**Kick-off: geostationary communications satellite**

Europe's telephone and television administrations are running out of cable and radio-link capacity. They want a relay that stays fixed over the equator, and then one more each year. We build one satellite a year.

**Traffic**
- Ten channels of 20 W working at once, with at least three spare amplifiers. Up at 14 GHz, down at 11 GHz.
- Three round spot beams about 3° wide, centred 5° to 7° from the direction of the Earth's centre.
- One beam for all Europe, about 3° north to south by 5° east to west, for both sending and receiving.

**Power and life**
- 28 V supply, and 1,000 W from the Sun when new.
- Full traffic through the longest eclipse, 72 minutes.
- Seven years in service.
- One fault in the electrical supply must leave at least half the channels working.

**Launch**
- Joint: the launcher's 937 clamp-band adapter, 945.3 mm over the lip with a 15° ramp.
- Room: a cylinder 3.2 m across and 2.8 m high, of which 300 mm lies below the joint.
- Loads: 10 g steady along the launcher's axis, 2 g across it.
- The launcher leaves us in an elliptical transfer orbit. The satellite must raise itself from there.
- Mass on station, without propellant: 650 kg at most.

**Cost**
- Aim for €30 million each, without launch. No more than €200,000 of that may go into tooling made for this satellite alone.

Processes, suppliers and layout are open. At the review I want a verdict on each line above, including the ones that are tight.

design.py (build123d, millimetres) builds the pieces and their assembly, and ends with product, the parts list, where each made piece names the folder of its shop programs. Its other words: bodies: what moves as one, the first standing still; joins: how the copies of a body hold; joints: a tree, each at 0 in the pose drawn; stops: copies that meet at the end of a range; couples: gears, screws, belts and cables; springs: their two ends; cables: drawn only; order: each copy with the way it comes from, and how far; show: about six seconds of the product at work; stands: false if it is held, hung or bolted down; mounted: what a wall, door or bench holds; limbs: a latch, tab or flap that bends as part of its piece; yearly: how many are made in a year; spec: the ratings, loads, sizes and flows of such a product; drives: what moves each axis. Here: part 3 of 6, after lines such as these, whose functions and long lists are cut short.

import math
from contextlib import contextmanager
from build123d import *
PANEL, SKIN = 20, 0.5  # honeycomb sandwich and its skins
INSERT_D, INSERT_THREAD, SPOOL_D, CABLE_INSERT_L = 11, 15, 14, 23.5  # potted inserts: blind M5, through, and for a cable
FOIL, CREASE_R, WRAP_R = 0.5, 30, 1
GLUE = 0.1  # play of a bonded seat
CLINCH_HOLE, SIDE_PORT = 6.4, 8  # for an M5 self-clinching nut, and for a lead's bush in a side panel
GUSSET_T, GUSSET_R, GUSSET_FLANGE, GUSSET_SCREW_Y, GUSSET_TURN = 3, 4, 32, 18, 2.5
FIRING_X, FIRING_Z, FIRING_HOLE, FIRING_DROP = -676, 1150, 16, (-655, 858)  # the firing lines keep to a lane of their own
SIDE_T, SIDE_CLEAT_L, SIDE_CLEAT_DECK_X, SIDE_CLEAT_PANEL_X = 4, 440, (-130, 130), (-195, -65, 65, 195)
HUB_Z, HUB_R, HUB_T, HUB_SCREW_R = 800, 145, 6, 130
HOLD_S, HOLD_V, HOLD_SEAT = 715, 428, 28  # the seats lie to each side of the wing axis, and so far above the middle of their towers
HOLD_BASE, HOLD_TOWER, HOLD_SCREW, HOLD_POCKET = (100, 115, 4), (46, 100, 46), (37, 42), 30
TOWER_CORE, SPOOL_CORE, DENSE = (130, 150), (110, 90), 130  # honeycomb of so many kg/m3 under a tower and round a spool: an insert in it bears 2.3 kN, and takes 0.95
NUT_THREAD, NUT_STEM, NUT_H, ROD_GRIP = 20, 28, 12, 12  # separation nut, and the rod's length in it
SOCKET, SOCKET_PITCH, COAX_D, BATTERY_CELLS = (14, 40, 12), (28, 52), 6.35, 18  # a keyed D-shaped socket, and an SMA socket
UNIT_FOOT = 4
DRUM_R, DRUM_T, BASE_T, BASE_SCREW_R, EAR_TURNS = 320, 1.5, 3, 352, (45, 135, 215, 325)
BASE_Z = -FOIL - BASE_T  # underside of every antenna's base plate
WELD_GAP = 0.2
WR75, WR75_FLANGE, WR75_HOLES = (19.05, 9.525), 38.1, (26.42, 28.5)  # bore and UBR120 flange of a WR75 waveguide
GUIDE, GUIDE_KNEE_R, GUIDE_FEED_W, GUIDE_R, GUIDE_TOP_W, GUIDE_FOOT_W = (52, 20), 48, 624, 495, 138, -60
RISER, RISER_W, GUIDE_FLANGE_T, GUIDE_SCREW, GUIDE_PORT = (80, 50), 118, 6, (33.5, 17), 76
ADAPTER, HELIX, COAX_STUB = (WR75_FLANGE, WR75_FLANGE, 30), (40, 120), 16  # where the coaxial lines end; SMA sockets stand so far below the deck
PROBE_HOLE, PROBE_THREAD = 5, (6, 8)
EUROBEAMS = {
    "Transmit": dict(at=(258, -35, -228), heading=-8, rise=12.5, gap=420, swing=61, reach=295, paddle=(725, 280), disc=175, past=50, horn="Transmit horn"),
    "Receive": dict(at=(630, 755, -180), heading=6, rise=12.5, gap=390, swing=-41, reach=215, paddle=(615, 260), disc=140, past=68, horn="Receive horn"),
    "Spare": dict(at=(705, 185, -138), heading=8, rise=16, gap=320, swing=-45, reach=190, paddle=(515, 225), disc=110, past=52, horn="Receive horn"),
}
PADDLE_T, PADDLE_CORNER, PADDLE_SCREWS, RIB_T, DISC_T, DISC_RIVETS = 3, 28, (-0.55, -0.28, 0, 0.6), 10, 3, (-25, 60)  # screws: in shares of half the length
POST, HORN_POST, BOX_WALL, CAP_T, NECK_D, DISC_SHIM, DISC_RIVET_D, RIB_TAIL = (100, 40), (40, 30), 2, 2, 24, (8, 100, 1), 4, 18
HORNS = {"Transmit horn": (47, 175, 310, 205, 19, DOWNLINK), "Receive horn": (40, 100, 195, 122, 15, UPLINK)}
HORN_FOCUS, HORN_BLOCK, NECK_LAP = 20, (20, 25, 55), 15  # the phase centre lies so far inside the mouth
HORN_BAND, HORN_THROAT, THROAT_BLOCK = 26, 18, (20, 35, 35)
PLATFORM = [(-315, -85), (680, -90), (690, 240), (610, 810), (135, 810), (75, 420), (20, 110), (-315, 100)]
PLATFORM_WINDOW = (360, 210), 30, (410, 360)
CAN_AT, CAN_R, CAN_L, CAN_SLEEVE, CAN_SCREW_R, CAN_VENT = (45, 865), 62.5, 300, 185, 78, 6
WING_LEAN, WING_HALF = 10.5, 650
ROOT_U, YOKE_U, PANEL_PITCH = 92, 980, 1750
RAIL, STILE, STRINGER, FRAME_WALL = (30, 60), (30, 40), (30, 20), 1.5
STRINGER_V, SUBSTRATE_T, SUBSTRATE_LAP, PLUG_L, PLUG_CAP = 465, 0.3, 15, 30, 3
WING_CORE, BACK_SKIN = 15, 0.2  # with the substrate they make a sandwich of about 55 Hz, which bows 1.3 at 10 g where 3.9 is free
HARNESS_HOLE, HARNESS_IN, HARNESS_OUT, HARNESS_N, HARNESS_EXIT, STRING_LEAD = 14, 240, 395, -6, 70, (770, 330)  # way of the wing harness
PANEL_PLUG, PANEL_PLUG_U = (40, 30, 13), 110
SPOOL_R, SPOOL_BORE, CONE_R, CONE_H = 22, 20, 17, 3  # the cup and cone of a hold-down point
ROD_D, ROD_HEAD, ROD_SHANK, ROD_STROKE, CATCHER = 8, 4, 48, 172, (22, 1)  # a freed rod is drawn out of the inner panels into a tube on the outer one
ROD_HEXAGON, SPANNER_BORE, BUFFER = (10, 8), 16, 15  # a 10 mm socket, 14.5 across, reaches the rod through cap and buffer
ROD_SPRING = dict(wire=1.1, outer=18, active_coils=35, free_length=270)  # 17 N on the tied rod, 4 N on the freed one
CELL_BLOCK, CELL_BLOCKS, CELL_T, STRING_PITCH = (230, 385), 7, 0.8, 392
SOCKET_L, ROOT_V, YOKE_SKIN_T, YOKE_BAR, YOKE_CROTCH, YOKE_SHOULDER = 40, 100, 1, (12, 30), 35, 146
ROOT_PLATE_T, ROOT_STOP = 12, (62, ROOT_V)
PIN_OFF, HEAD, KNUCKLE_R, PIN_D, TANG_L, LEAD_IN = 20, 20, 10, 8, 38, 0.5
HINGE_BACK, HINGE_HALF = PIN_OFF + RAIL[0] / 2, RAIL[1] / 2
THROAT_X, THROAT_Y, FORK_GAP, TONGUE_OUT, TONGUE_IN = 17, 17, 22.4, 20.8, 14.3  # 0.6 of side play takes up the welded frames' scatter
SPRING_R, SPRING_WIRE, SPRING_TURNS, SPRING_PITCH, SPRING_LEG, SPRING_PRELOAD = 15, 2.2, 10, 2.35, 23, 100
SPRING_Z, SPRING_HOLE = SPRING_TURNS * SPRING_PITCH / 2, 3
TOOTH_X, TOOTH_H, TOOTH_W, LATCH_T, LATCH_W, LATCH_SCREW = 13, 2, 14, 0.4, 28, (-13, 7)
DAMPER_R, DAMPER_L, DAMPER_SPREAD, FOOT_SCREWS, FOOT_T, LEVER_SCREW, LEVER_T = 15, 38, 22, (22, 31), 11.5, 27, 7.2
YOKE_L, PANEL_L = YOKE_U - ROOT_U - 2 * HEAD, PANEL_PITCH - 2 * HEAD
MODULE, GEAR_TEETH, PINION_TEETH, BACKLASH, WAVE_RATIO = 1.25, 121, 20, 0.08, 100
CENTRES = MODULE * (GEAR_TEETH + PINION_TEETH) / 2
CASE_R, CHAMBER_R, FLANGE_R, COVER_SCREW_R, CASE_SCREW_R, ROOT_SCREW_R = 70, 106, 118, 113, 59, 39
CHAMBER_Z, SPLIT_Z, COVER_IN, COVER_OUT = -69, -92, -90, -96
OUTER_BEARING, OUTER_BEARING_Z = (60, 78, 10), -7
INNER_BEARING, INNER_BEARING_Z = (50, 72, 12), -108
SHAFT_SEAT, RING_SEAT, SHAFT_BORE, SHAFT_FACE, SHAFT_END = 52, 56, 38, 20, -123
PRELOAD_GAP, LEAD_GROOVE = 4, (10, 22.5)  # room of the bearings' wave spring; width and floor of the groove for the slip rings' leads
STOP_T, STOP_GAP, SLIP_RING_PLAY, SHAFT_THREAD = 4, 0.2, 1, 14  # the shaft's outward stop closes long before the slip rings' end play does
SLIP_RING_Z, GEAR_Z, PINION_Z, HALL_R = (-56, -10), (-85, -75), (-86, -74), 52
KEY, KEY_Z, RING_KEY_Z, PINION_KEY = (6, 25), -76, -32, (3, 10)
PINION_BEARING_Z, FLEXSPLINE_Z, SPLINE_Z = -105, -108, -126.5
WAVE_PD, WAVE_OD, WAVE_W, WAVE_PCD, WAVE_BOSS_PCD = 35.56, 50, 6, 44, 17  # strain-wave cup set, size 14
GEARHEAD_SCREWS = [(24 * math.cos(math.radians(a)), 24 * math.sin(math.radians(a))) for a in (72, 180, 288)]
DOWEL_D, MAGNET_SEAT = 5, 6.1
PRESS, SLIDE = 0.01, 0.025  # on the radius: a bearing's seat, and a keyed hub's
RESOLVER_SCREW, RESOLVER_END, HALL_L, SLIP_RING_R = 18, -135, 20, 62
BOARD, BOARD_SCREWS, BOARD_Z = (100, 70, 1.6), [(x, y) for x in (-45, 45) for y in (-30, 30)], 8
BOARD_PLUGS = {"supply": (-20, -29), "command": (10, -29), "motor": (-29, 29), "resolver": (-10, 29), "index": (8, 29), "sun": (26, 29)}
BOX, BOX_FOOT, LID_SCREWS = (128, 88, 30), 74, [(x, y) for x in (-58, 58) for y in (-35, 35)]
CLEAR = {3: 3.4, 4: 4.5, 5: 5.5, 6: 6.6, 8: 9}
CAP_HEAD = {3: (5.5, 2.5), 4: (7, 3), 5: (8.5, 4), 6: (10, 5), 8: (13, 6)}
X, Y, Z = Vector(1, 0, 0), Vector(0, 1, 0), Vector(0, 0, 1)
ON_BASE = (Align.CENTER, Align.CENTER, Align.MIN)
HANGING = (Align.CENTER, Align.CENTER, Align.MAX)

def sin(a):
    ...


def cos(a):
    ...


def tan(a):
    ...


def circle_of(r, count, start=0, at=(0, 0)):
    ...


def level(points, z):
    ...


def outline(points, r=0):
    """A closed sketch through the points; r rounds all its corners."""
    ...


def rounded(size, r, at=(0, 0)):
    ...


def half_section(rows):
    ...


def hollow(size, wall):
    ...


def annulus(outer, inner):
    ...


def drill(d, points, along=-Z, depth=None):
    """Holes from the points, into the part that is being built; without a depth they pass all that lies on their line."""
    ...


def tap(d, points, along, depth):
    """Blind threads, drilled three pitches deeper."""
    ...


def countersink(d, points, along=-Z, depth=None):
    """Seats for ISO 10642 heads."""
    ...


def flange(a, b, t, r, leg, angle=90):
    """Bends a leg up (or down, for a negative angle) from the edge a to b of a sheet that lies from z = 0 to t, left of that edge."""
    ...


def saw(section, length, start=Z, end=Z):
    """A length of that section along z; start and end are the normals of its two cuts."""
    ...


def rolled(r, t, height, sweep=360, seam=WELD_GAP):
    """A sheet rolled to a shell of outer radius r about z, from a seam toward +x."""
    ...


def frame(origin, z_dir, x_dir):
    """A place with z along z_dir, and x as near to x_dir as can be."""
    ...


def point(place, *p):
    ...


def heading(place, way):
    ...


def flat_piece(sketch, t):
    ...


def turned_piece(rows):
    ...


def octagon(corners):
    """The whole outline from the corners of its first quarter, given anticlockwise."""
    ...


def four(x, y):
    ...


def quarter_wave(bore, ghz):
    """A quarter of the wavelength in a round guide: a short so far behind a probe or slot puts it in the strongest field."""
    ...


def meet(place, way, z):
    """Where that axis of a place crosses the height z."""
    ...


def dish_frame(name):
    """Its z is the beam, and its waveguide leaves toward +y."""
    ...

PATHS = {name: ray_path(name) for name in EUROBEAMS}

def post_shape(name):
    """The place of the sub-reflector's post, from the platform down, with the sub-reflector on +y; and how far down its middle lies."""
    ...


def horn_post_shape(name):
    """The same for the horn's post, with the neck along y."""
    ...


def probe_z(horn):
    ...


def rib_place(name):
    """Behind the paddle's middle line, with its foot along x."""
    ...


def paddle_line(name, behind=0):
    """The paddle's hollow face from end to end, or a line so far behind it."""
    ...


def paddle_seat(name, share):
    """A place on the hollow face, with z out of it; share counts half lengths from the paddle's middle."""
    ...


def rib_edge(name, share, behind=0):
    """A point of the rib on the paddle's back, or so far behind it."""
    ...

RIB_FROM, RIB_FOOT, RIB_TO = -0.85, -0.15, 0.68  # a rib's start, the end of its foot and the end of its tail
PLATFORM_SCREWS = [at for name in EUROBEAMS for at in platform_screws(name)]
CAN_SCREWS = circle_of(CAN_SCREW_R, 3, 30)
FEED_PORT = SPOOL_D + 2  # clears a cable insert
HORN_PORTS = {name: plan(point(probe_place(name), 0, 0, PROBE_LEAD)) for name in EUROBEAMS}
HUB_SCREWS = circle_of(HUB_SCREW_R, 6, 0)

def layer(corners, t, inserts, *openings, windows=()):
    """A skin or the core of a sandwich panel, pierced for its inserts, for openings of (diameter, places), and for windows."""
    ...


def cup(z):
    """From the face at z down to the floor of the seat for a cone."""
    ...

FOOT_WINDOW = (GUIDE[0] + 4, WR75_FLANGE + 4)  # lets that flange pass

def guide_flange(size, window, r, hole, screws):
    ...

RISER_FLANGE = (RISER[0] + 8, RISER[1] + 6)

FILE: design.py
def make_guide_flange():
    return guide_flange(RISER_FLANGE, (GUIDE[0] + WELD_GAP, GUIDE[1] + WELD_GAP), 0, CLEAR[4], GUIDE_SCREW)


def make_riser_flange():
    return guide_flange(RISER_FLANGE, FOOT_WINDOW, 3, 4, GUIDE_SCREW)


def make_guide_foot():
    """Mates with a UBR120 flange"""
    return guide_flange((GUIDE[0], WR75_FLANGE), WR75, 0, 4, [pitch / 2 for pitch in WR75_HOLES])


def riser_place(name):
    """From the top of its flange up to the base."""
    return dish_frame(name) * frame((0, GUIDE_R, RISER_W - GUIDE_FLANGE_T), -Z, Y)


def make_riser(name):
    place = riser_place(name)
    with BuildPart() as riser:
        saw(hollow(RISER, BOX_WALL), (meet(place, Z, BASE_Z - WELD_GAP / 2) - place.position).length, end=heading(place.inverse(), Z))
    return riser.part


# ---------------------------------------------------------------- Eurobeam antennas: horn, round sub-reflector and paddle
def make_platform():
    with BuildPart() as platform:
        extrude(outline(PLATFORM, 20), BASE_T)
        extrude(rounded(*PLATFORM_WINDOW), BASE_T, mode=Mode.SUBTRACT)
        drill(CLEAR[5], level(PLATFORM_SCREWS, 0))
        drill(FEED_PORT, level(HORN_PORTS.values(), 0))
    return platform.part


def paddle_screws(name):
    return [paddle_seat(name, share) for share in PADDLE_SCREWS]


def paddle_section(name, front):
    """From the paddle's back to a line that lies front before its hollow face."""
    lines = [paddle_line(name, behind) for behind in (-front, PADDLE_T)]
    ends = [line.vertices().sort_by(Axis.X) for line in lines]
    with BuildSketch() as section:
        with BuildLine():
            add(lines)
            for k in (0, -1):
                Line(ends[0][k], ends[1][k])
        make_face()
    return Plane.XZ * section.sketch


def make_paddle(name):
    """Its middle lies along x, and its hollow toward -z."""
    with BuildPart() as paddle:
        extrude(paddle_section(name, 0), EUROBEAMS[name]["paddle"][1] / 2, both=True)
        fillet(paddle.edges().sort_by(SortBy.LENGTH)[:4], PADDLE_CORNER)
        for seat in paddle_screws(name):
            drill(CLEAR[4], [seat.position], heading(seat, Z))
    return paddle.part


def make_rib(name):
    """Stands on the platform, and its tail follows the paddle's back"""
    paddle = rib_place(name).inverse() * PATHS[name]["paddle"]
    start, knee, (x, y) = rib_edge(name, RIB_FROM), rib_edge(name, RIB_FOOT), rib_edge(name, RIB_FOOT - 0.18)
    with BuildPart() as rib:
        extrude(outline([(start[0], start[1] - 1), rib_edge(name, RIB_TO, -1), rib_edge(name, RIB_TO, RIB_TAIL), rib_edge(name, 0, 1.5 * RIB_TAIL), (knee[0], 0), (start[0], 0)]), RIB_T, dir=Z)
        extrude(paddle * paddle_section(name, 2 * RIB_TAIL), RIB_T, both=True, mode=Mode.SUBTRACT)
        drill(2 * round(-y / 4), [(x, y / 2, 0)])
        for seat in paddle_screws(name):
            tap(4, [point(paddle * seat, 0, 0, 0.1 - PADDLE_T)], heading(paddle * seat, -Z), 11)
    return rib.part


def make_post(name):
    place, drop = post_shape(name)
    with BuildPart() as post:
        saw(hollow(POST, BOX_WALL), drop + EUROBEAMS[name]["past"], heading(place.inverse(), Z))
        drill(DISC_RIVET_D + 0.1, [(0, 0, drop - up) for up in DISC_RIVETS], Y, POST[1])
    return post.part


def make_post_cap():
    """The hole vents the post."""
    with BuildPart() as cap:
        extrude(rounded(POST, 1), CAP_T)
        drill(3, [(0, 0, 0)])
    return cap.part


def make_sub_reflector(name):
    """A disc rolled about y, with its hollow toward +z."""
    r, edge = PATHS[name]["disc radius"], EUROBEAMS[name]["disc"]
    with BuildPart() as form:
        Cylinder(edge, r)
        with Locations(Location((0, 0, r), (90, 0, 0))):
            Cylinder(r, 3 * edge, mode=Mode.INTERSECT)
    with BuildPart() as disc:
        thicken(form.faces().sort_by_distance((0, 0, 0))[0], DISC_T)
        drill(DISC_RIVET_D + 0.1, [(0, up, 0) for up in DISC_RIVETS])
    return disc.part


def make_disc_shim():
    """One to each side cradles a sub-reflector on its post"""
    return flat_piece(rounded(DISC_SHIM, 1), DISC_SHIM[2])


def make_horn_post(name):
    place, drop = horn_post_shape(name)
    with BuildPart() as post:
        saw(hollow(HORN_POST, BOX_WALL), drop + HORN_POST[0] / 2, heading(place.inverse(), Z))
        drill(NECK_D + 2 * GLUE, [(0, 0, drop)], Y)
    return post.part


def make_horn_post_cap():
    """The hole vents the post."""
    with BuildPart() as cap:
        extrude(rounded(HORN_POST, 1), CAP_T)
        drill(3, [(0, 0, 0)])
    return cap.part


def horn_rows(name):
    """A dual-mode horn, with a step in its throat."""
    mouth, flare, _, _, bore, _ = HORNS[name]
    socket, floor, step = NECK_D / 2 + GLUE, flare - NECK_LAP, flare - 2 * NECK_LAP
    return [(mouth - 4, 0), (mouth, 0, 0.5), (mouth, HORN_BAND), (mouth - 2, HORN_BAND), (HORN_THROAT, flare, 0.5), (socket, flare, LEAD_IN), (socket, floor), (bore / 2, floor), (bore / 2, step),
            (round(0.75 * bore), step), (mouth - 4, 24)]


def make_horn(name):
    return turned_piece(horn_rows(name))


def make_horn_window(name):
    """Keeps the Sun out of the horn; the hole vents it."""
    return flat_piece(annulus(HORNS[name][0] - 0.5, 1.5), FOIL)


def make_horn_band():
    """Tapes the transmit horn's window on."""
    with BuildPart() as band:
        rolled(HORNS["Transmit horn"][0] + GLUE + FOIL, FOIL, HORN_BAND)
    return band.part


def make_horn_neck(name):
    _, flare, length, _, bore, _ = HORNS[name]
    with BuildPart() as neck:
        extrude(Pos(0, 0, flare - NECK_LAP) * annulus(NECK_D / 2, bore / 2), length - flare + NECK_LAP)
        drill(PROBE_HOLE, [(0, 0, probe_z(name))], Y, NECK_D)
    return neck.part


def plug_rows(name):
    """Its end is the short, a quarter wave behind the probe."""
    _, _, length, _, bore, ghz = HORNS[name]
    r, short = (bore - GLUE) / 2, probe_z(name) + quarter_wave(bore, ghz)
    return [(0, short), (r, short, LEAD_IN), (r, length), (NECK_D / 2, length), (NECK_D / 2, length + 8, 1), (0, length + 8)]


def make_neck_plug(name):
    return turned_piece(plug_rows(name))


def make_horn_block():
    """Carries the probe's socket."""
    mouth = (0, HORN_BLOCK[1] / 2, HORN_BLOCK[2] / 2)
    with BuildPart() as block:
        Box(*HORN_BLOCK, align=ON_BASE)
        drill(PROBE_HOLE, [mouth], -Y)
        drill(PROBE_THREAD[0], [mouth], -Y, PROBE_THREAD[1] + 2)
    return block.part


def make_throat_block():
    with BuildPart() as block:
        Box(*THROAT_BLOCK, align=ON_BASE)
    return block.part


def make_probe_socket():
    """An SMA socket, whose screened stem ends at the neck's bore and whose pin is the probe"""
    r, stem, (d, length) = COAX_D / 2, -HORN_BLOCK[1] - 2.5, PROBE_THREAD
    with BuildPart() as socket:
        revolve(half_section([(0, stem - 7), (0.65, stem - 7), (0.65, stem), (PROBE_HOLE / 2 - 0.1, stem), (PROBE_HOLE / 2 - 0.1, -length), (d / 2, -length), (d / 2, 0), (r, 0),
                              (r, SOCKET[2]), (0, SOCKET[2])]), Axis.Z)
        with BuildSketch():
            RegularPolygon(4, 6, major_radius=False)
        extrude(amount=4)
    return socket.part


def make_guide_adapter():
    """Its SMA socket reaches out through the deck"""
    with BuildPart() as adapter:
        extrude(rounded(ADAPTER, 3), ADAPTER[2])
        with Locations((0, 0, ADAPTER[2])):
            Box(*WR75, 20, align=HANGING, mode=Mode.SUBTRACT)
        drill(4, level(four(WR75_HOLES[0] / 2, WR75_HOLES[1] / 2), ADAPTER[2]), depth=8)
        Cylinder(SPOOL_D / 2, PANEL, align=HANGING)
        Cylinder(COAX_D / 2, PANEL + COAX_STUB, align=HANGING)
    return adapter.part


# ---------------------------------------------------------------- telemetry horn
def make_can_base():
    with BuildPart() as base:
        extrude(annulus(CAN_SCREW_R + 10, FEED_PORT / 2), BASE_T)
        drill(CLEAR[5], level(CAN_SCREWS, 0))
    return base.part


def make_can():
    """Three vents let its air out during the climb"""
    with BuildPart() as can:
        extrude(annulus(CAN_R, CAN_R - BOX_WALL), CAN_L - 5)
        drill(CAN_VENT, [(0, 0, CAN_SLEEVE + 12 * k) for k in (1, 2, 3)], X, CAN_R + 1)
    return can.part


def make_helix():
    return turned_piece([(0, 0), (HELIX[0] / 2 + 10, 0), (HELIX[0] / 2 + 10, 3), (HELIX[0] / 2, 3), (HELIX[0] / 2, HELIX[1], 2), (0, HELIX[1])])


def make_can_lid():
    """A radome."""
    with BuildPart() as lid:
        Cylinder(CAN_R, CAP_T, align=ON_BASE)
    return lid.part


def make_can_sleeve():
    with BuildPart() as sleeve:
        rolled(CAN_R + GLUE + 1, 1, CAN_SLEEVE)
    return sleeve.part

# ---------------------------------------------------------------- wing drive
# The outer bearing locates the shaft: it is pressed in the case and slides on the shaft. The inner one is clamped on the shaft and slides in the cover,
# where a wave spring preloads the pair with 800 N, whatever the lengths and the temperature. Shaft and folded yoke pull outward with 480 N at 10 g;
# beyond 16 g a stop ring under the nut meets the cover. The slip rings' rotor lies between a shoulder and the gear, and takes none of it
RING_SHOULDER = OUTER_BEARING_Z - 2 * STOP_GAP
CASE = [(40, 10, 0.5), (48, 10, 0.5), (48, 0), (CASE_R, 0, 0.5), (CASE_R, CHAMBER_Z + 8), (CHAMBER_R + 2.5, CHAMBER_Z + 8, 1), (CHAMBER_R + 2.5, SPLIT_Z + 8),
        (FLANGE_R, SPLIT_Z + 8, 0.5), (FLANGE_R, SPLIT_Z, 0.5), (CHAMBER_R, SPLIT_Z, 0.5), (CHAMBER_R, CHAMBER_Z), (CASE_R - 3, CHAMBER_Z, 0.5),
        (CASE_R - 3, SLIP_RING_Z[1]), (36, SLIP_RING_Z[1]), (36, OUTER_BEARING_Z), (OUTER_BEARING[1] / 2 - PRESS, OUTER_BEARING_Z), (OUTER_BEARING[1] / 2 - PRESS, 3, 0.4), (40, 3)]
COVER = [(33, COVER_IN), (CHAMBER_R - 0.03, COVER_IN, 0.5), (CHAMBER_R - 0.03, SPLIT_Z), (FLANGE_R, SPLIT_Z, 0.5), (FLANGE_R, COVER_OUT, 0.5), (41, COVER_OUT),
         (41, INNER_BEARING_Z, 0.5), (INNER_BEARING[1] / 2 + SLIDE, INNER_BEARING_Z, 0.5), (INNER_BEARING[1] / 2 + SLIDE, COVER_OUT + PRELOAD_GAP), (33, COVER_OUT + PRELOAD_GAP)]
HUB = [(48.05, 0, 0.5), (HUB_R, 0), (HUB_R, HUB_T, 2), (48.05, HUB_T)]
SHAFT = [(SHAFT_BORE / 2, SHAFT_FACE + 3, 1), (25, SHAFT_FACE + 3, 0.5), (25, SHAFT_FACE), (47, SHAFT_FACE, 0.5), (47, 12, 0.5), (33, 12), (33, 3, 0.8),
         (OUTER_BEARING[0] / 2 - PRESS, 3), (OUTER_BEARING[0] / 2 - PRESS, RING_SHOULDER, 0.5), (RING_SEAT / 2 - SLIDE, RING_SHOULDER),
         (RING_SEAT / 2 - SLIDE, SLIP_RING_Z[0], 0.3), (SHAFT_SEAT / 2 - SLIDE, SLIP_RING_Z[0]), (SHAFT_SEAT / 2 - SLIDE, COVER_OUT + 0.5, 0.5),
         (INNER_BEARING[0] / 2, COVER_OUT + 0.5), (INNER_BEARING[0] / 2, SHAFT_END, 1), (SHAFT_BORE / 2, SHAFT_END, 1)]
STOP_RING = [(INNER_BEARING[0] / 2 + 0.05, 0), (28.5, 0), (28.5, -STOP_GAP), (41, -STOP_GAP, 0.2), (41, -STOP_T, 0.2), (INNER_BEARING[0] / 2 + 0.05, -STOP_T)]  # its step is faced to suit
GEAR_R, PINION_R = MODULE * (GEAR_TEETH / 2 + 1), MODULE * (PINION_TEETH / 2 + 1)
GEAR = [(SHAFT_SEAT / 2, SLIP_RING_Z[0], 0.5), (32, SLIP_RING_Z[0], 0.5), (32, GEAR_Z[1]), (GEAR_R, GEAR_Z[1]), (GEAR_R, GEAR_Z[0]), (32, GEAR_Z[0]),
        (32, COVER_OUT, 0.5), (SHAFT_SEAT / 2, COVER_OUT, 0.5)]
PINION = [(5, PINION_Z[1], 0.3), (PINION_R, PINION_Z[1]), (PINION_R, PINION_Z[0]), (5, PINION_Z[0], 0.3)]
PINION_SPACER = [(5.05, PINION_Z[1]), (6.3, PINION_Z[1]), (6.3, CHAMBER_Z), (5.05, CHAMBER_Z)]
PINION_SHAFT = [(0, CHAMBER_Z + 5), (4.985, CHAMBER_Z + 5, 0.4), (4.985, PINION_Z[0]), (12.5 + PRESS / 2, PINION_Z[0], 0.5), (12.5 + PRESS / 2, PINION_BEARING_Z), (14, PINION_BEARING_Z),
                (14, FLEXSPLINE_Z, 0.3), (5.49, FLEXSPLINE_Z), (5.49, FLEXSPLINE_Z - 2.5, 0.3), (0, FLEXSPLINE_Z - 2.5)]
GEARHEAD = [(13, COVER_IN), (15.48, COVER_IN, 0.5), (15.48, COVER_OUT), (28, COVER_OUT, 0.5), (28, SPLINE_Z - 8.5, 0.5), (WAVE_OD / 2 + 0.01, SPLINE_Z - 8.5, 0.5),
            (WAVE_OD / 2 + 0.01, SPLINE_Z), (19, SPLINE_Z), (19, PINION_BEARING_Z), (18.5 - PRESS, PINION_BEARING_Z, 0.3), (18.5 - PRESS, PINION_BEARING_Z + 7), (16.5, PINION_BEARING_Z + 7),
            (16.5, PINION_BEARING_Z + 8), (13, PINION_BEARING_Z + 8)]
MOTOR_PILOT = 18
MOTOR_SPACER = [(MOTOR_PILOT + 0.02, WAVE_W), (WAVE_OD / 2 - 0.01, WAVE_W, 0.4), (WAVE_OD / 2 - 0.01, 2 * WAVE_W), (MOTOR_PILOT + 0.02, 2 * WAVE_W, 0.4)]
SENSOR_PINION_Z, SET_SCREW_Z = (-83, -77), -86
SENSOR_PINION = [(2.5, SENSOR_PINION_Z[1]), (PINION_R, SENSOR_PINION_Z[1]), (PINION_R, SENSOR_PINION_Z[0]), (8, SENSOR_PINION_Z[0], 0.8), (8, SET_SCREW_Z - 3, 0.3), (2.5, SET_SCREW_Z - 3, 0.3)]
COVER_SCREWS, CASE_SCREWS, ROOT_SCREWS = circle_of(COVER_SCREW_R, 6, 30), circle_of(CASE_SCREW_R, 6, 30), circle_of(ROOT_SCREW_R, 8, 22.5)
SLIP_RING_SCREWS, HALLS, DOWEL = circle_of(55, 2), circle_of(HALL_R, 2, 60), circle_of(COVER_SCREW_R, 1, 120)[0]
SPLINE_SCREWS, FLEXSPLINE_SCREWS = circle_of(WAVE_PCD / 2, 6), circle_of(WAVE_BOSS_PCD / 2, 6)
RESOLVER_SCREWS = [(-CENTRES, y) for y in (-RESOLVER_SCREW, RESOLVER_SCREW)]
LEAD_HOLE, LEAD_Z, ROTOR_LEAD_HOLE, ROTOR_LEAD_Z, ROOT_PLUG_Z = 14, -40, 8, -25, (-4, 26)
TIP_BEARING_SEAT = 19 - PRESS
KEYWAY_TO, RING_KEYWAY_TO, PINION_KEYWAY_TO = SHAFT_SEAT / 2 + 2.8, RING_SEAT / 2 + 2.8, 6.4  # DIN 6885 depths


def make_drive_case():
    with BuildPart() as case:
        revolve(half_section(CASE), Axis.Z)
        drill(TIP_BEARING_SEAT, [(CENTRES, 0, CHAMBER_Z)], Z, 5)
        drill(15, [(CENTRES, 0, CHAMBER_Z)], Z, 6)
        drill(4, level(COVER_SCREWS, SPLIT_Z), Z, 8)
        drill(DOWEL_D, [(*DOWEL, SPLIT_Z)], Z, 8)
        drill(4, level(CASE_SCREWS, 0), -Z, 10)
        countersink(3, level(SLIP_RING_SCREWS, 0), -Z, 10)
        drill(LEAD_HOLE, [(0, CASE_R + 1, LEAD_Z)], -Y, 8)
    return case.part


def make_drive_cover():
    with BuildPart() as cover:
        revolve(half_section(COVER), Axis.Z)
        drill(31, [(CENTRES, 0, 0)])
        drill(20, [(-CENTRES, 0, 0)])
        drill(CLEAR[4], level(COVER_SCREWS, 0))
        drill(DOWEL_D + 0.05, [(*DOWEL, 0)])
        drill(3, level(RESOLVER_SCREWS, 0))
        drill(8, level(HALLS, 0))
        countersink(3, [(CENTRES + x, y, COVER_IN) for x, y in GEARHEAD_SCREWS])
    return cover.part


def make_drive_hub():
    with BuildPart() as hub:
        revolve(half_section(HUB), Axis.Z)
        drill(CLEAR[5], level(HUB_SCREWS, 0))
        drill(CLEAR[4], level(CASE_SCREWS, 0))
    return hub.part


def key_seat(size, r, z):
    """The place of a parallel key's underside in a shaft of radius r, on its +x side."""
    return Plane((r - size[0] * 7 / 12, 0, z), x_dir=Z, z_dir=X)


SHAFT_KEY_SEAT, RING_KEY_SEAT, PINION_KEY_SEAT = key_seat(KEY, SHAFT_SEAT / 2, KEY_Z), key_seat(KEY, RING_SEAT / 2, RING_KEY_Z), key_seat(PINION_KEY, 5, sum(PINION_Z) / 2)


def make_drive_shaft():
    """The slip rings' leads lie in the groove while their rotor is pushed on, and are drawn in through the hole at its end."""
    with BuildPart() as shaft:
        revolve(half_section(SHAFT), Axis.Z)
        with BuildSketch(SHAFT_KEY_SEAT, RING_KEY_SEAT):
            SlotOverall(KEY[1], KEY[0])
        extrude(amount=KEY[0], mode=Mode.SUBTRACT)
        groove = Plane((-LEAD_GROOVE[1], 0, SHAFT_END), x_dir=Z, z_dir=-X)
        extrude(groove * rounded((2 * (ROTOR_LEAD_Z - SHAFT_END + 6), LEAD_GROOVE[0]), 3.2), 10, mode=Mode.SUBTRACT)
        drill(6, level(ROOT_SCREWS, SHAFT_FACE), -Z, 8)
        drill(ROTOR_LEAD_HOLE, [(-LEAD_GROOVE[1], 0, ROTOR_LEAD_Z)], X, 8)
    return shaft.part


def make_key(size):
    with BuildPart() as key:
        with BuildSketch():
            SlotOverall(size[1], size[0])
        extrude(amount=size[0])
    return key.part


def involute_teeth(count):
    """Outline of a spur gear of 20 degrees, with a tooth on +x."""
    pitch = MODULE * count / 2
    base, root, tip = pitch * cos(20), pitch - 1.25 * MODULE, pitch + MODULE

    def half_angle(r):
        a = math.acos(min(base / r, 1))
        return math.degrees((math.pi * MODULE / 2 - BACKLASH) / (2 * pitch) + tan(20) - math.radians(20) - math.tan(a) + a)

    radii = [max(base, root), pitch, tip]
    up, down = ([(r * cos(side * half_angle(r)), r * sin(side * half_angle(r))) for r in radii] for side in (-1, 1))
    gap = [(r * cos(a), r * sin(a)) for r, a in ((root, half_angle(root)), (root, 360 / count - half_angle(root)), (radii[0], 360 / count - half_angle(root)))]
    with BuildLine() as tooth:
        ThreePointArc(*up)
        Line(up[2], down[2])
        ThreePointArc(*down)
        Polyline(*([down[0], *gap] if base > root else gap[:2]))
    return Face(Wire([edge.rotate(Axis.Z, 360 * k / count) for k in range(count) for edge in tooth.edges()]))


def cut_keyway(width, to):
    Box(to, width, -SHAFT_END, align=(Align.MIN, Align.CENTER, Align.MAX), mode=Mode.SUBTRACT)


def make_drive_gear():
    with BuildPart() as gear:
        revolve(half_section(GEAR), Axis.Z)
        extrude(involute_teeth(GEAR_TEETH), -120, dir=Z, mode=Mode.INTERSECT)
        cut_keyway(KEY[0], KEYWAY_TO)
        drill(25, level(circle_of(HALL_R, 6, 30), 0))
        drill(MAGNET_SEAT, [(-HALL_R, 0, GEAR_Z[0])], Z, 3)
    return gear.part


def make_pinion():
    with BuildPart() as pinion:
        revolve(half_section(PINION), Axis.Z)
        extrude(involute_teeth(PINION_TEETH), -120, dir=Z, mode=Mode.INTERSECT)
        cut_keyway(PINION_KEY[0], PINION_KEYWAY_TO)
    return pinion.part


def make_sensor_pinion():
    with BuildPart() as pinion:
        revolve(half_section(SENSOR_PINION), Axis.Z)
        extrude(involute_teeth(PINION_TEETH), -120, dir=Z, mode=Mode.INTERSECT)
        drill(3, [(0, 0, SET_SCREW_Z)], X, 10)
    return pinion.part


def make_pinion_spacer():
    return turned_piece(PINION_SPACER)


def make_pinion_shaft():
    with BuildPart() as shaft:
        revolve(half_section(PINION_SHAFT), Axis.Z)
        with BuildSketch(PINION_KEY_SEAT):
            SlotOverall(PINION_KEY[1], PINION_KEY[0])
        extrude(amount=PINION_KEY[0], mode=Mode.SUBTRACT)
        tap(3, level(FLEXSPLINE_SCREWS, FLEXSPLINE_Z), Z, 7)
    return shaft.part


def make_gearhead():
    with BuildPart() as housing:
        revolve(half_section(GEARHEAD), Axis.Z)
        tap(3, level(GEARHEAD_SCREWS, COVER_OUT), -Z, 8)
        tap(3, level(SPLINE_SCREWS, SPLINE_Z), Z, 7)
    return housing.part


def make_motor_spacer():
    with BuildPart() as spacer:
        revolve(half_section(MOTOR_SPACER), Axis.Z)
        drill(CLEAR[3], level(SPLINE_SCREWS, 0))
    return spacer.part


def make_circular_spline():  # the fine teeth are drawn as smooth faces
    with BuildPart() as ring:
        revolve(half_section([(0.501 * WAVE_PD, 0), (WAVE_OD / 2, 0, 0.5), (WAVE_OD / 2, WAVE_W, 0.5), (0.501 * WAVE_PD, WAVE_W)]), Axis.Z)
        drill(3.5, level(SPLINE_SCREWS, 0))
    return ring.part


CUP_FACE, CUP_BOSS = SPLINE_Z - FLEXSPLINE_Z, 3


def make_flexspline():
    r, t = 0.4965 * WAVE_PD, 0.43
    with BuildPart() as cup:
        revolve(half_section([(5.5, CUP_FACE), (11.5, CUP_FACE), (11.5, CUP_FACE + t / 2), (r - t / 2, CUP_FACE + t / 2, 1.5), (r - t / 2, -t), (r, 0), (r, WAVE_W), (r - 1.5 * t, WAVE_W),
                              (r - 1.5 * t, CUP_FACE + 1.5 * t, 1.3), (11.5, CUP_FACE + 1.5 * t), (11.5, CUP_FACE + CUP_BOSS), (5.5, CUP_FACE + CUP_BOSS)]), Axis.Z)
        drill(3.5, level(FLEXSPLINE_SCREWS, 0))
    return cup.part


def make_wave_generator():
    r = 0.475 * WAVE_PD
    with BuildPart() as plug:
        revolve(half_section([(3, 0), (r, 0), (r, 5.7), (15.6, 5.7), (15.6, 3), (13.6, 3), (13.6, 5.7), (7.3, 5.7), (7.3, 10), (3, 10)]), Axis.Z)
        drill(3, [(0, 0, 8)], X, 10)
    return plug.part


MOTOR_FACE, MOTOR_END = 2 * WAVE_W, 49


def make_stepper_stator():
    with BuildPart() as stator:
        revolve(half_section([(3.03, MOTOR_FACE - 1), (MOTOR_PILOT, MOTOR_FACE - 1), (MOTOR_PILOT, MOTOR_FACE), (25, MOTOR_FACE), (25, MOTOR_FACE + 3), (18.5, MOTOR_FACE + 3), (18.5, MOTOR_END, 1),
                              (0, MOTOR_END), (0, MOTOR_END - 2), (3.03, MOTOR_END - 2), (3.03, 40), (10.2, 40), (10.2, 20), (3.03, 20)]), Axis.Z)
        drill(CLEAR[3], level(SPLINE_SCREWS, 0))
    return stator.part


def make_stepper_rotor():
    return turned_piece([(0, 0), (3, 0, 0.3), (3, 20.1), (10, 20.1), (10, 39.9), (3, 39.9), (3, MOTOR_END - 3), (0, MOTOR_END - 3)])


def make_resolver_case():
    with BuildPart() as case:
        revolve(half_section([(2.53, COVER_OUT + 4), (9.98, COVER_OUT + 4), (9.98, COVER_OUT), (22, COVER_OUT), (22, COVER_OUT - 3), (13.5, COVER_OUT - 3), (13.5, RESOLVER_END, 1),
                              (0, RESOLVER_END), (0, -128), (7.2, -128), (7.2, -104), (2.53, -104)]), Axis.Z)
        drill(CLEAR[3], [(0, y, 0) for _, y in RESOLVER_SCREWS])
    return case.part


def make_resolver_rotor():
    return turned_piece([(0, -76), (2.5, -76, 0.3), (2.5, -104.1), (7, -104.1), (7, -127.9), (0, -127.9)])


def make_hall_sensor():
    return turned_piece([(0, 9.5), (4, 9.5, 0.4), (4, 0), (6.5, 0), (6.5, -4), (4, -4), (4, -HALL_L), (0, -HALL_L)])


def make_slip_ring_stator():
    low, high = SLIP_RING_Z
    with BuildPart() as stator:
        revolve(half_section([(33.05, high), (SLIP_RING_R, high), (SLIP_RING_R, low + 1), (33.05, low + 1), (33.05, low + 4), (45, low + 4), (45, high - 4), (33.05, high - 4)]), Axis.Z)
        drill(3, level(SLIP_RING_SCREWS, high), -Z, 8)
    return stator.part


def make_slip_ring_rotor():
    (low, high), top, end = SLIP_RING_Z, RING_SHOULDER - 0.1, 4 + SLIP_RING_PLAY
    with BuildPart() as rotor:
        revolve(half_section([(RING_SEAT / 2, top, 0.5), (33, top, 0.3), (33, high - end), (40, high - end), (40, low + end), (33, low + end), (33, low), (RING_SEAT / 2, low, 0.5)]), Axis.Z)
        for k in range(8):
            extrude(Pos(0, 0, high - 8.5 - 4.5 * k) * annulus(43, 39), 3)
        cut_keyway(KEY[0], RING_KEYWAY_TO)
    return rotor.part


def make_inner_ring(bore, outside, width):
    r = bore / 2 + 0.32 * (outside - bore) / 2
    return turned_piece([(bore / 2, 0), (r, 0), (r, width), (bore / 2, width)])


def make_outer_ring(bore, outside, width):
    """With its balls and shields."""
    r, lip = bore / 2 + 0.32 * (outside - bore) / 2 + 0.03, outside / 2 - 0.3 * (outside - bore) / 2
    return turned_piece([(r, 0.3), (lip, 0.3), (lip, 0), (outside / 2, 0), (outside / 2, width), (lip, width), (lip, width - 0.3), (r, width - 0.3)])


def make_lip_seal():
    return turned_piece([(40.1, 0, 0.4), (40.1, 7, 0.5), (34.5, 7), (32.8, 3), (32.8, 2), (35, 2), (36, 5.5), (38.5, 5.5), (38.5, 0)])


def make_wave_spring():
    """Drawn as a plain ring of its fitted height."""
    return flat_piece(annulus(INNER_BEARING[1] / 2 - 0.2, 32.7), PRELOAD_GAP)


def make_stop_ring():
    return turned_piece(STOP_RING)


def make_root_connector():
    """Socket and plug, mated."""
    r, (back, front) = SHAFT_BORE / 2 - GLUE, ROOT_PLUG_Z
    return turned_piece([(0, back), (r, back, LEAD_IN), (r, back + 14), (13, back + 14), (13, front, 1), (0, front)])


def make_ring_nut():
    with BuildPart() as nut:
        revolve(half_section([(25, 0), (30.5, 0), (35, 2.5), (35, 11), (25, 11)]), Axis.Z)
        with PolarLocations(35, 4):
            Box(5, 6, 30, mode=Mode.SUBTRACT)
    return nut.part


BOX_FLOOR, BOX_SIDE, LEAD_SLOT = 3, 6, (5, 5)  # 6 of aluminium keeps seven years' dose near 30 krad; each lead has its own notch


def make_drive_box():
    """The board lies on a ledge in each corner of the room."""
    half = BOX[1] / 2 - BOX_SIDE
    with BuildPart() as box:
        extrude(outline(octagon([(BOX_FOOT + 8, 16), (BOX[0] / 2, 16), (BOX[0] / 2, BOX[1] / 2)]), 5.2), UNIT_FOOT)
        extrude(rounded(BOX, 5.2), BOX[2])
        extrude(Pos(0, 0, BOARD_Z) * rounded((BOARD[0] + 6, 2 * half), 4), BOX[2], mode=Mode.SUBTRACT)
        extrude(Pos(0, 0, BOX_FLOOR) * outline(octagon([(BOARD[0] / 2 + 3, 24), (40, 24), (40, half)]), 4), BOX[2], mode=Mode.SUBTRACT)
        with Locations(*[(x, math.copysign(half, y), BOX[2]) for x, y in BOARD_PLUGS.values()]):
            Box(LEAD_SLOT[0], 2 * BOX_SIDE, 2 * LEAD_SLOT[1], mode=Mode.SUBTRACT)
        drill(3, level(BOARD_SCREWS, BOARD_Z), -Z, BOARD_Z)
        tap(3, level(LID_SCREWS, BOX[2]), -Z, 8)
        drill(CLEAR[5], [(x, 0, 0) for x in (-BOX_FOOT, BOX_FOOT)])
    return box.part


def make_box_lid():
    with BuildPart() as lid:
        extrude(rounded(BOX, 5.2), BOX_SIDE)
        drill(CLEAR[3], level(LID_SCREWS, 0))
    return lid.part


def make_drive_board():
    with BuildPart() as board:
        extrude(rounded(BOARD, 3), BOARD[2])
        drill(3.2, level(BOARD_SCREWS, 0))
    return board.part


# ---------------------------------------------------------------- hinges: all sixteen are alike
TANG = (RAIL[0] - 2 * FRAME_WALL - 2 * GLUE, RAIL[1] - 2 * FRAME_WALL - 2 * GLUE)
TANG_SCREW = HEAD + TANG_L / 2


def hinge_leaf(side):
    """Head, knuckle and tang on that side of the pin: -1 for the fork, 1 for the tongue."""
    with BuildSketch() as profile:
        Rectangle(HEAD, HINGE_BACK, align=(Align.MIN if side > 0 else Align.MAX, Align.MAX))
        Circle(KNUCKLE_R)
        fillet([v for v in profile.vertices() if math.dist((v.X, v.Y), (0, -KNUCKLE_R)) < 0.1 or math.dist((v.X, v.Y), (side * KNUCKLE_R, 0)) < 0.1], 3.2)
    extrude(profile.sketch, HINGE_HALF, both=True)
    leaf = extrude(Plane((side * HEAD, -PIN_OFF, 0), x_dir=Y, z_dir=X * side) * rounded(TANG, 1), TANG_L - LEAD_IN)
    extrude(leaf.faces().sort_by(Axis((0, 0, 0), X * side))[-1], LEAD_IN, taper=45)
    for way in (-1, 1):
        tap(5, [(side * TANG_SCREW, -PIN_OFF, way * TANG[1] / 2)], Z * -way, 11)
        tap(4, level(damper_screws(side, FOOT_SCREWS if side < 0 else [LEVER_SCREW]), way * HINGE_HALF), Z * -way, 10)
    seat = (SPRING_HOLE - SPRING_WIRE) / 2 - SPRING_R  # the spring's leg bears on the side of its hole
    drill(SPRING_HOLE, [(side * KNUCKLE_R, seat, side * SPRING_Z)], X * side, SPRING_LEG - KNUCKLE_R + 2)


def damper_screws(side, radii):
    return [(side * r * sin(DAMPER_SPREAD), -r * cos(DAMPER_SPREAD)) for r in radii]


def lead_in(d, half):
    """Chamfers both mouths of the bore on the pin's axis."""
    with Locations(*[Plane((0, 0, way * half), z_dir=Z * -way) for way in (-1, 1)]):
        Cone(d / 2 + LEAD_IN, d / 2, LEAD_IN, align=ON_BASE, mode=Mode.SUBTRACT)


def throat(side, z0, z1):
    """Room for the other leaf's knuckle or for the spring, milled from +y."""
    extrude(Plane((side * (THROAT_X - 20), -THROAT_Y, (z0 + z1) / 2), x_dir=X, z_dir=Y) * rounded((40, z1 - z0), 3.2), 40, mode=Mode.SUBTRACT)


def make_hinge_fork():
    with BuildPart() as fork:
        hinge_leaf(-1)
        throat(-1, -FORK_GAP, FORK_GAP)
        drill(PIN_D, [(0, 0, 0)])
        lead_in(PIN_D, HINGE_HALF)
        tap(4, [(LATCH_SCREW[0], -HINGE_BACK, z) for z in (-LATCH_SCREW[1], LATCH_SCREW[1])], Y, 9)
    return fork.part


def make_hinge_tongue():
    with BuildPart() as tongue:
        hinge_leaf(1)
        throat(1, -TONGUE_IN, TONGUE_IN)
        throat(1, TONGUE_OUT, HINGE_HALF + 10)
        throat(1, -HINGE_HALF - 10, -TONGUE_OUT)
        drill(PIN_D + 2, [(0, 0, 0)])
        ramp = [(TOOTH_X - 9, -HINGE_BACK), (TOOTH_X - 2, -HINGE_BACK - TOOTH_H), (TOOTH_X, -HINGE_BACK - TOOTH_H), (TOOTH_X, -HINGE_BACK)]
        extrude(outline(ramp), TOOTH_W / 2, both=True)
    return tongue.part


CLIP_T, CLIP_Z = 0.9, -HINGE_HALF - 1.1
HINGE_PIN = [(0, HINGE_HALF + 2), (6, HINGE_HALF + 2, 0.5), (6, HINGE_HALF), (PIN_D / 2 - 0.02, HINGE_HALF), (PIN_D / 2 - 0.02, CLIP_Z + 1), (3.5, CLIP_Z + 1), (3.5, CLIP_Z),
             (PIN_D / 2 - 0.02, CLIP_Z), (PIN_D / 2 - 0.02, CLIP_Z - 2.5, 0.6), (0, CLIP_Z - 2.5)]
ARBOR_R, ARBOR_HALF = SPRING_R - 3, TONGUE_IN - 0.3
SPRING_ARBOR = [(PIN_D / 2 + 0.1, -ARBOR_HALF), (ARBOR_R, -ARBOR_HALF, 0.5), (ARBOR_R, ARBOR_HALF, 0.5), (PIN_D / 2 + 0.1, ARBOR_HALF)]


def make_hinge_pin():
    return turned_piece(HINGE_PIN)


def make_spring_arbor():
    return turned_piece(SPRING_ARBOR)


def make_hinge_spring():
    """Its coils are drawn as a plain ring."""
    r = SPRING_WIRE / 2
    with BuildPart() as spring:
        extrude(annulus(SPRING_R + r, SPRING_R - r), SPRING_Z + r, both=True)
        with Locations(*[Plane((0, -SPRING_R, side * SPRING_Z), z_dir=X * side) for side in (-1, 1)]):
            Cylinder(r - 0.01, SPRING_LEG, align=ON_BASE)
    return spring.part


def make_hinge_bush():
    return turned_piece([(4, -6.5), (5, -6.5, 0.3), (5, 0), (7.5, 0), (7.5, 1), (4, 1, 0.4)])


def make_e_clip():
    with BuildPart() as clip:
        extrude(annulus(7, 3.5), CLIP_T)
        extrude(outline([(0, -2.9), (3, -2.9), (8, -4), (8, 4), (3, 2.9), (0, 2.9)]), CLIP_T, mode=Mode.SUBTRACT)
    return clip.part


def make_damper_case():
    with BuildPart() as case:
        extrude(rounded((22, 10), 2, (24.5, 0)), FOOT_T)
        extrude(Pos(0, 0, LEVER_T + 0.3) * rounded((20, 10), 2, (10, 0)), FOOT_T - LEVER_T - 0.3)
        revolve(half_section([(0, LEVER_T + 0.3), (DAMPER_R, LEVER_T + 0.3), (DAMPER_R, DAMPER_L, 1), (0, DAMPER_L)]), Axis.Z)
        drill(8.06, [(0, 0, 0)], Z, DAMPER_L - 3)
        drill(CLEAR[4], [(r, 0, 0) for r in FOOT_SCREWS])
    return case.part


def make_damper_lever():
    with BuildPart() as lever:
        with BuildSketch(Plane.XY.offset(LEVER_T)):
            SlotCenterPoint((LEVER_SCREW / 2, 0), (0, 0), 9)
        extrude(amount=-3)
        with Locations((LEVER_SCREW, 0, 0)):
            Cylinder(4, LEVER_T - 1, align=ON_BASE)
        with Locations((0, 0, LEVER_T)):
            Cylinder(4, DAMPER_L - LEVER_T - 3.1, align=ON_BASE)
        drill(CLEAR[4], [(LEVER_SCREW, 0, 0)])
    return lever.part


LATCH_ROOT, LATCH_LIFT = -8, 8


def make_latch():
    """A leaf on the fork's back; the tongue's tooth lifts its lip and drops into the window. Its screw holes let the 0.2 of play be set."""
    lip = TOOTH_X + 4
    with BuildPart() as latch:
        extrude(outline([(-HEAD + 1, -LATCH_W / 2), (lip, -LATCH_W / 2), (lip, LATCH_W / 2), (-HEAD + 1, LATCH_W / 2)]), LATCH_T)
        flange((lip, -LATCH_W / 2), (lip, LATCH_W / 2), LATCH_T, 4 * LATCH_T, 3.5, 30)
        extrude(rounded((10.8, TOOTH_W + 2), 0.5, (TOOTH_X - 5.2, 0)), LATCH_T, mode=Mode.SUBTRACT)
        drill(CLEAR[4], [(LATCH_SCREW[0], y, 0) for y in (-LATCH_SCREW[1], LATCH_SCREW[1])])
    return latch.part


# ---------------------------------------------------------------- yoke and solar panels
ROOT_FACE = SHAFT_FACE + ROOT_PLATE_T


def make_root_plate():
    end = ROOT_V + RAIL[1] / 2 + 8
    with BuildPart() as plate:
        extrude(outline([(50, -25), (50, 25), (30, 72), (ROOT_STOP[0] + 12, 86), (ROOT_STOP[0] + 12, 114), (22, end), (-22, end), (-50, 25), (-50, -25), (-22, -end), (22, -end)], 8), ROOT_PLATE_T)
        drill(50.3, [(0, 0, 0)])
        drill(CLEAR[6], level(ROOT_SCREWS, 0))
        drill(CLEAR[5], [(*ROOT_STOP, 0)])
    return plate.part


STOP_L = ROOT_U + PIN_OFF - RAIL[0] / 2 - YOKE_SKIN_T - ROOT_FACE
YOKE_STOP = [(0, 0), (8, 0, 0.5), (8, STOP_L, 1), (0, STOP_L)]


def make_yoke_stop():  # the folded yoke lies on it
    with BuildPart() as stop:
        revolve(half_section(YOKE_STOP), Axis.Z)
        tap(5, [(0, 0, 0)], Z, 11)
    return stop.part


def make_hinge_socket():
    return flat_piece(hollow(RAIL, FRAME_WALL), SOCKET_L)


YOKE_NECK = YOKE_L - SOCKET_L
YOKE_EDGES = {"outer": ((0, YOKE_SHOULDER), (YOKE_NECK, WING_HALF), -1), "inner": ((YOKE_CROTCH, 0.5), (YOKE_NECK, WING_HALF - RAIL[1]), 1)}


def yoke_bar(edge):
    """A bar's place in the yoke (u, n, v) along that edge of an arm, and its length."""
    (u0, v0), (u1, v1), inward = YOKE_EDGES[edge]
    length = math.hypot(u1 - u0, v1 - v0)
    return frame((u0, 0, v0 + inward * YOKE_BAR[0] / 2 * length / (u1 - u0)), (u1 - u0, 0, v1 - v0), Z), length


def make_yoke_bar(edge):
    place, length = yoke_bar(edge)
    cut = heading(place.inverse(), X)
    with BuildPart() as bar:
        saw(hollow(YOKE_BAR, FRAME_WALL), length, cut, cut)
        if edge == "inner":
            drill(HARNESS_HOLE, [(0, 0, length - HARNESS_EXIT)], X)
    return bar.part


def make_yoke_skin():
    back = 5  # room for the latch's lip
    arm = [(YOKE_NECK, WING_HALF - RAIL[1]), (YOKE_L - back, WING_HALF - RAIL[1]), (YOKE_L - back, WING_HALF), (YOKE_NECK, WING_HALF),
           (back, YOKE_SHOULDER + back * (WING_HALF - YOKE_SHOULDER) / YOKE_NECK)]
    return flat_piece(outline([(YOKE_CROTCH, 0), *arm, *((u, -v) for u, v in arm[::-1])], 1), YOKE_SKIN_T)


def make_wing_sun_sensor():
    with BuildPart() as sensor:
        Box(36, 30, 14, align=ON_BASE)
        drill(10, [(0, 0, 14)], depth=1)
    return sensor.part


def make_panel_rail():
    with BuildPart() as rail:
        extrude(hollow(RAIL, FRAME_WALL), PANEL_L / 2, both=True)
        drill(CLEAR[5], [(0, 0, side * (PANEL_L - TANG_L) / 2) for side in (-1, 1)], Y, RAIL[1])
    return rail.part


STILE_HALF, STRINGER_HALF = WING_HALF - RAIL[1], PANEL_L / 2 - STILE[1]


def make_panel_stile():
    with BuildPart() as stile:
        extrude(hollow(STILE, FRAME_WALL), STILE_HALF, both=True)
        drill(HARNESS_HOLE, [(HARNESS_N, 0, v) for v in (HARNESS_IN, HARNESS_OUT)], Y)
    return stile.part


def make_panel_stringer():
    with BuildPart() as stringer:
        extrude(hollow(STRINGER, FRAME_WALL), STRINGER_HALF, both=True)
    return stringer.part


FOLD_OFF = PIN_OFF + YOKE_U - ROOT_U - PANEL_PITCH / 2  # of the folded panels' middle from the wing axis
SPOOLS = [(FOLD_OFF + s, v) for s, v in four(HOLD_S, HOLD_V)]  # in the inner and the outer panel; the middle one has them half a turn round
BACK_N = RAIL[0] / 2 - WING_CORE - BACK_SKIN
STRING_HOLES = [(end * STRING_LEAD[0], k * STRING_LEAD[1]) for end in (-1, 1) for k in (-1, 0, 1)]
PANEL_HOLES = (2 * SPOOL_R + GLUE, SPOOLS), (6, STRING_HOLES)
PANEL_BAY = [(end * (STRINGER_HALF - GLUE), v) for end, v in ((-1, GLUE - STILE_HALF), (1, GLUE - STILE_HALF), (1, STRINGER_V - STRINGER[1] / 2 - GLUE), (-1, STRINGER_V - STRINGER[1] / 2 - GLUE))]


def make_substrate():
    return layer(four(PANEL_L / 2 - 5, STILE_HALF + SUBSTRATE_LAP), SUBSTRATE_T, [], *PANEL_HOLES)


SPOOL_EDGE = STRINGER_V - STRINGER[1] / 2 - GLUE - HOLD_V  # from a spool to the stringer
SPOOL_CORES = [Pos(u, v) * Rot(0, 0, 180 * (v < 0)) * Pos(0, SPOOL_EDGE - SPOOL_CORE[1] / 2) for u, v in SPOOLS]
SPOOL_BLOCK = four(SPOOL_CORE[0] / 2, SPOOL_CORE[1] / 2)


def make_panel_core():
    windows = [place * outline(four(SPOOL_CORE[0] / 2 + GLUE, SPOOL_CORE[1] / 2 + GLUE)) for place in SPOOL_CORES]
    return layer(PANEL_BAY, WING_CORE, [], *PANEL_HOLES, windows=windows)


def make_spool_core():
    return layer(SPOOL_BLOCK, WING_CORE, [], (2 * SPOOL_R + GLUE, [(0, SPOOL_CORE[1] / 2 - SPOOL_EDGE)]))


def make_panel_back():
    return layer(PANEL_BAY, BACK_SKIN, [], *PANEL_HOLES)


def make_cell_string(row):
    """Those of the outer rows, -1 and 1, leave out the cells round two spools."""
    with BuildPart() as string:
        Box(CELL_BLOCKS * CELL_BLOCK[0], CELL_BLOCK[1], CELL_T, align=ON_BASE)
        with Locations((0, 0, CELL_T)):
            with GridLocations(CELL_BLOCK[0], 1, CELL_BLOCKS - 1, 1):
                Box(5, CELL_BLOCK[1], CELL_T, mode=Mode.SUBTRACT)
        with Locations(*[(u, v - row * STRING_PITCH) for u, v in SPOOLS]):
            Box(2 * SPOOL_R + 10, 2 * SPOOL_R + 10, 4 * CELL_T, mode=Mode.SUBTRACT)
    return string.part


# Spools have z away from the wall, from their panel's middle plane; the inner ones reach past the folded yoke to the nuts
STAND_OFF, CATCHER_LAP = ROOT_U + 3 * PIN_OFF - HOLD_TOWER[2] - NUT_H, 10
ROD_THREAD, ROD_REACH = 16, STAND_OFF + 5 * PIN_OFF + CONE_H + ROD_GRIP  # from under its head
CATCHER_BORE, ROD_TOP = CATCHER[0] / 2 - CATCHER[1], ROD_SHANK + ROD_HEAD
CATCHER_L = ROD_STROKE + ROD_TOP + BUFFER + CATCHER_LAP
ROD_NUT = [(0, 0), (7, 0, 0.3), (7, ROD_SHANK), (CATCHER_BORE - 0.2, ROD_SHANK, 0.3), (CATCHER_BORE - 0.2, ROD_TOP, 0.3), (6, ROD_TOP), (6, ROD_TOP + ROD_HEXAGON[1], 1), (0, ROD_TOP + ROD_HEXAGON[1])]
CATCHER_CAP = [(SPANNER_BORE / 2, -CATCHER_LAP), (CATCHER_BORE - GLUE, -CATCHER_LAP, 0.3), (CATCHER_BORE - GLUE, 0), (CATCHER[0] / 2, 0), (CATCHER[0] / 2, 4, 0.5), (SPANNER_BORE / 2, 4, LEAD_IN)]


def spool_rows(panel):
    foot, bore = -STAND_OFF if panel == "Inner" else -PIN_OFF, SPOOL_BORE / 2
    top = [(SPOOL_R, PIN_OFF, 0.5), *cup(PIN_OFF), (bore, cup(PIN_OFF)[-1][1])]
    if panel == "Outer":
        bore, socket = CLEAR[ROD_D] / 2, CATCHER[0] / 2 + GLUE
        top = [(SPOOL_R, PIN_OFF + CATCHER_LAP, 1), (socket, PIN_OFF + CATCHER_LAP, LEAD_IN), (socket, PIN_OFF), (bore, PIN_OFF)]
    return [(bore, foot - CONE_H), (CONE_R - CONE_H, foot - CONE_H), (CONE_R, foot), (SPOOL_R, foot, 0.5), *top]


def make_spool(panel):
    return turned_piece(spool_rows(panel))


def make_tie_rod():
    return turned_piece([(0, -ROD_REACH), (ROD_D / 2, -ROD_REACH, LEAD_IN), (ROD_D / 2, ROD_THREAD - 2, LEAD_IN), (0, ROD_THREAD - 2)])


def make_rod_head():
    """Its shank bears on the outer spool, inside the spring."""
    with BuildPart() as head:
        revolve(half_section(ROD_NUT), Axis.Z)
        with BuildSketch(Plane.XY.offset(ROD_TOP)):
            Circle(CATCHER_BORE)
            RegularPolygon(ROD_HEXAGON[0] / 2, 6, major_radius=False, mode=Mode.SUBTRACT)
        extrude(amount=ROD_HEXAGON[1], mode=Mode.SUBTRACT)
        tap(ROD_D, [(0, 0, 0)], Z, ROD_THREAD)
    return head.part


def make_rod_spring():
    return flat_piece(annulus(ROD_SPRING["outer"] / 2, ROD_SPRING["outer"] / 2 - ROD_SPRING["wire"]), ROD_STROKE + ROD_SHANK)


def make_rod_catcher():
    return flat_piece(annulus(CATCHER[0] / 2, CATCHER_BORE), CATCHER_L)


def make_rod_buffer():
    """Stops the freed rod."""
    return flat_piece(annulus(CATCHER_BORE - GLUE, SPANNER_BORE / 2), BUFFER)


def make_catcher_cap():
    return turned_piece(CATCHER_CAP)


def make_panel_connector():
    """Socket and plug, mated; their crimped contacts go in after the leads are threaded."""
    with BuildPart() as connector:
        extrude(rounded(PANEL_PLUG, 2), PANEL_PLUG[2])
        with Locations((0, 0, PANEL_PLUG[2])):
            Box(1, PANEL_PLUG[1], 2, mode=Mode.SUBTRACT)
    return connector.part


def make_rail_plug():
    with BuildPart() as plug:
        extrude(rounded(RAIL, 1), PLUG_CAP)
        extrude(rounded(TANG, 1), -PLUG_L)
        for way in (-1, 1):
            tap(5, [(0, way * TANG[1] / 2, -TANG_L / 2)], Y * -way, 11)
    return plug.part

# PTFE bushes keep the cables from the edges of holes: the hole, and the length of wall or tube that it crosses
BUSHES = {"Gusset bush": (FIRING_HOLE, GUSSET_T + 2), "Side bush": (SIDE_PORT, SIDE_T), "Yoke bush": (HARNESS_HOLE, YOKE_BAR[0]), "Stile bush": (HARNESS_HOLE, STILE[1])}


def bush_rows(name):
    hole, length = BUSHES[name]
    r = hole / 2
    return [(r - 1.5, 2, 0.4), (r + 2, 2), (r + 2, 0), (r + 0.04, 0), (r + 0.04, -length, 0.4), (r - 1.5, -length, 0.4)]


def make_bush(name):
    return turned_piece(bush_rows(name))


# ---------------------------------------------------------------- standard parts
def make_screw(standard, d, length):
    head, key = CAP_HEAD[d]
    rows, top = {
        "ISO4762": ([(d / 2, 0), (head / 2, 0), (head / 2, d, d / 10), (0, d)], d),
        "ISO7380": ([(d / 2, 0), (0.95 * d, 0), (0.95 * d, 0.08 * d), (0.8 * d, 0.3 * d), (0.45 * d, 0.55 * d), (0, 0.55 * d)], 0.55 * d),
        "ISO10642": ([(d / 2, -0.62 * d), (1.12 * d, 0), (0, 0)], 0),
        "ISO4026": ([(d / 2, 0), (0, 0)], 0),
    }[standard]
    with BuildPart() as screw:
        revolve(half_section([(0, -length), (d / 2, -length, 0.12 * d), *rows]), Axis.Z)
        with BuildSketch(Plane.XY.offset(top)):
            RegularPolygon((key if standard == "ISO4762" else 0.6 * d if standard != "ISO4026" else d / 2) / 2, 6, major_radius=False)
        extrude(amount=-0.45 * d, mode=Mode.SUBTRACT)
    return screw.part


def make_nut():
    with BuildPart() as nut:
        with BuildSketch():
            RegularPolygon(4, 6, major_radius=False)
            Circle(2.5, mode=Mode.SUBTRACT)
        extrude(amount=4.7)
        extrude(Pos(0, 0, 4.7) * annulus(3.5, 2.5), 1.5)
    return nut.part


def make_clinch_nut():
    return turned_piece([(2.5, -0.9), (CLINCH_HOLE / 2, -0.9), (CLINCH_HOLE / 2, 0), (4.35, 0), (4.35, 2), (2.5, 2)])


def make_rivet(d, grip):
    """A solid rivet, as set with a round head at each end."""
    r, high = 0.875 * d, 0.6 * d
    dome = (r ** 2 + high ** 2) / (2 * high)
    with BuildPart() as rivet:
        with BuildSketch(Plane.XZ):
            with BuildLine():
                RadiusArc((0, high), (r, 0), dome)
                Polyline((r, 0), (d / 2, 0), (d / 2, -grip), (r, -grip))
                RadiusArc((r, -grip), (0, -grip - high), dome)
                Line((0, -grip - high), (0, high))
            make_face()
        revolve(axis=Axis.Z)
    return rivet.part
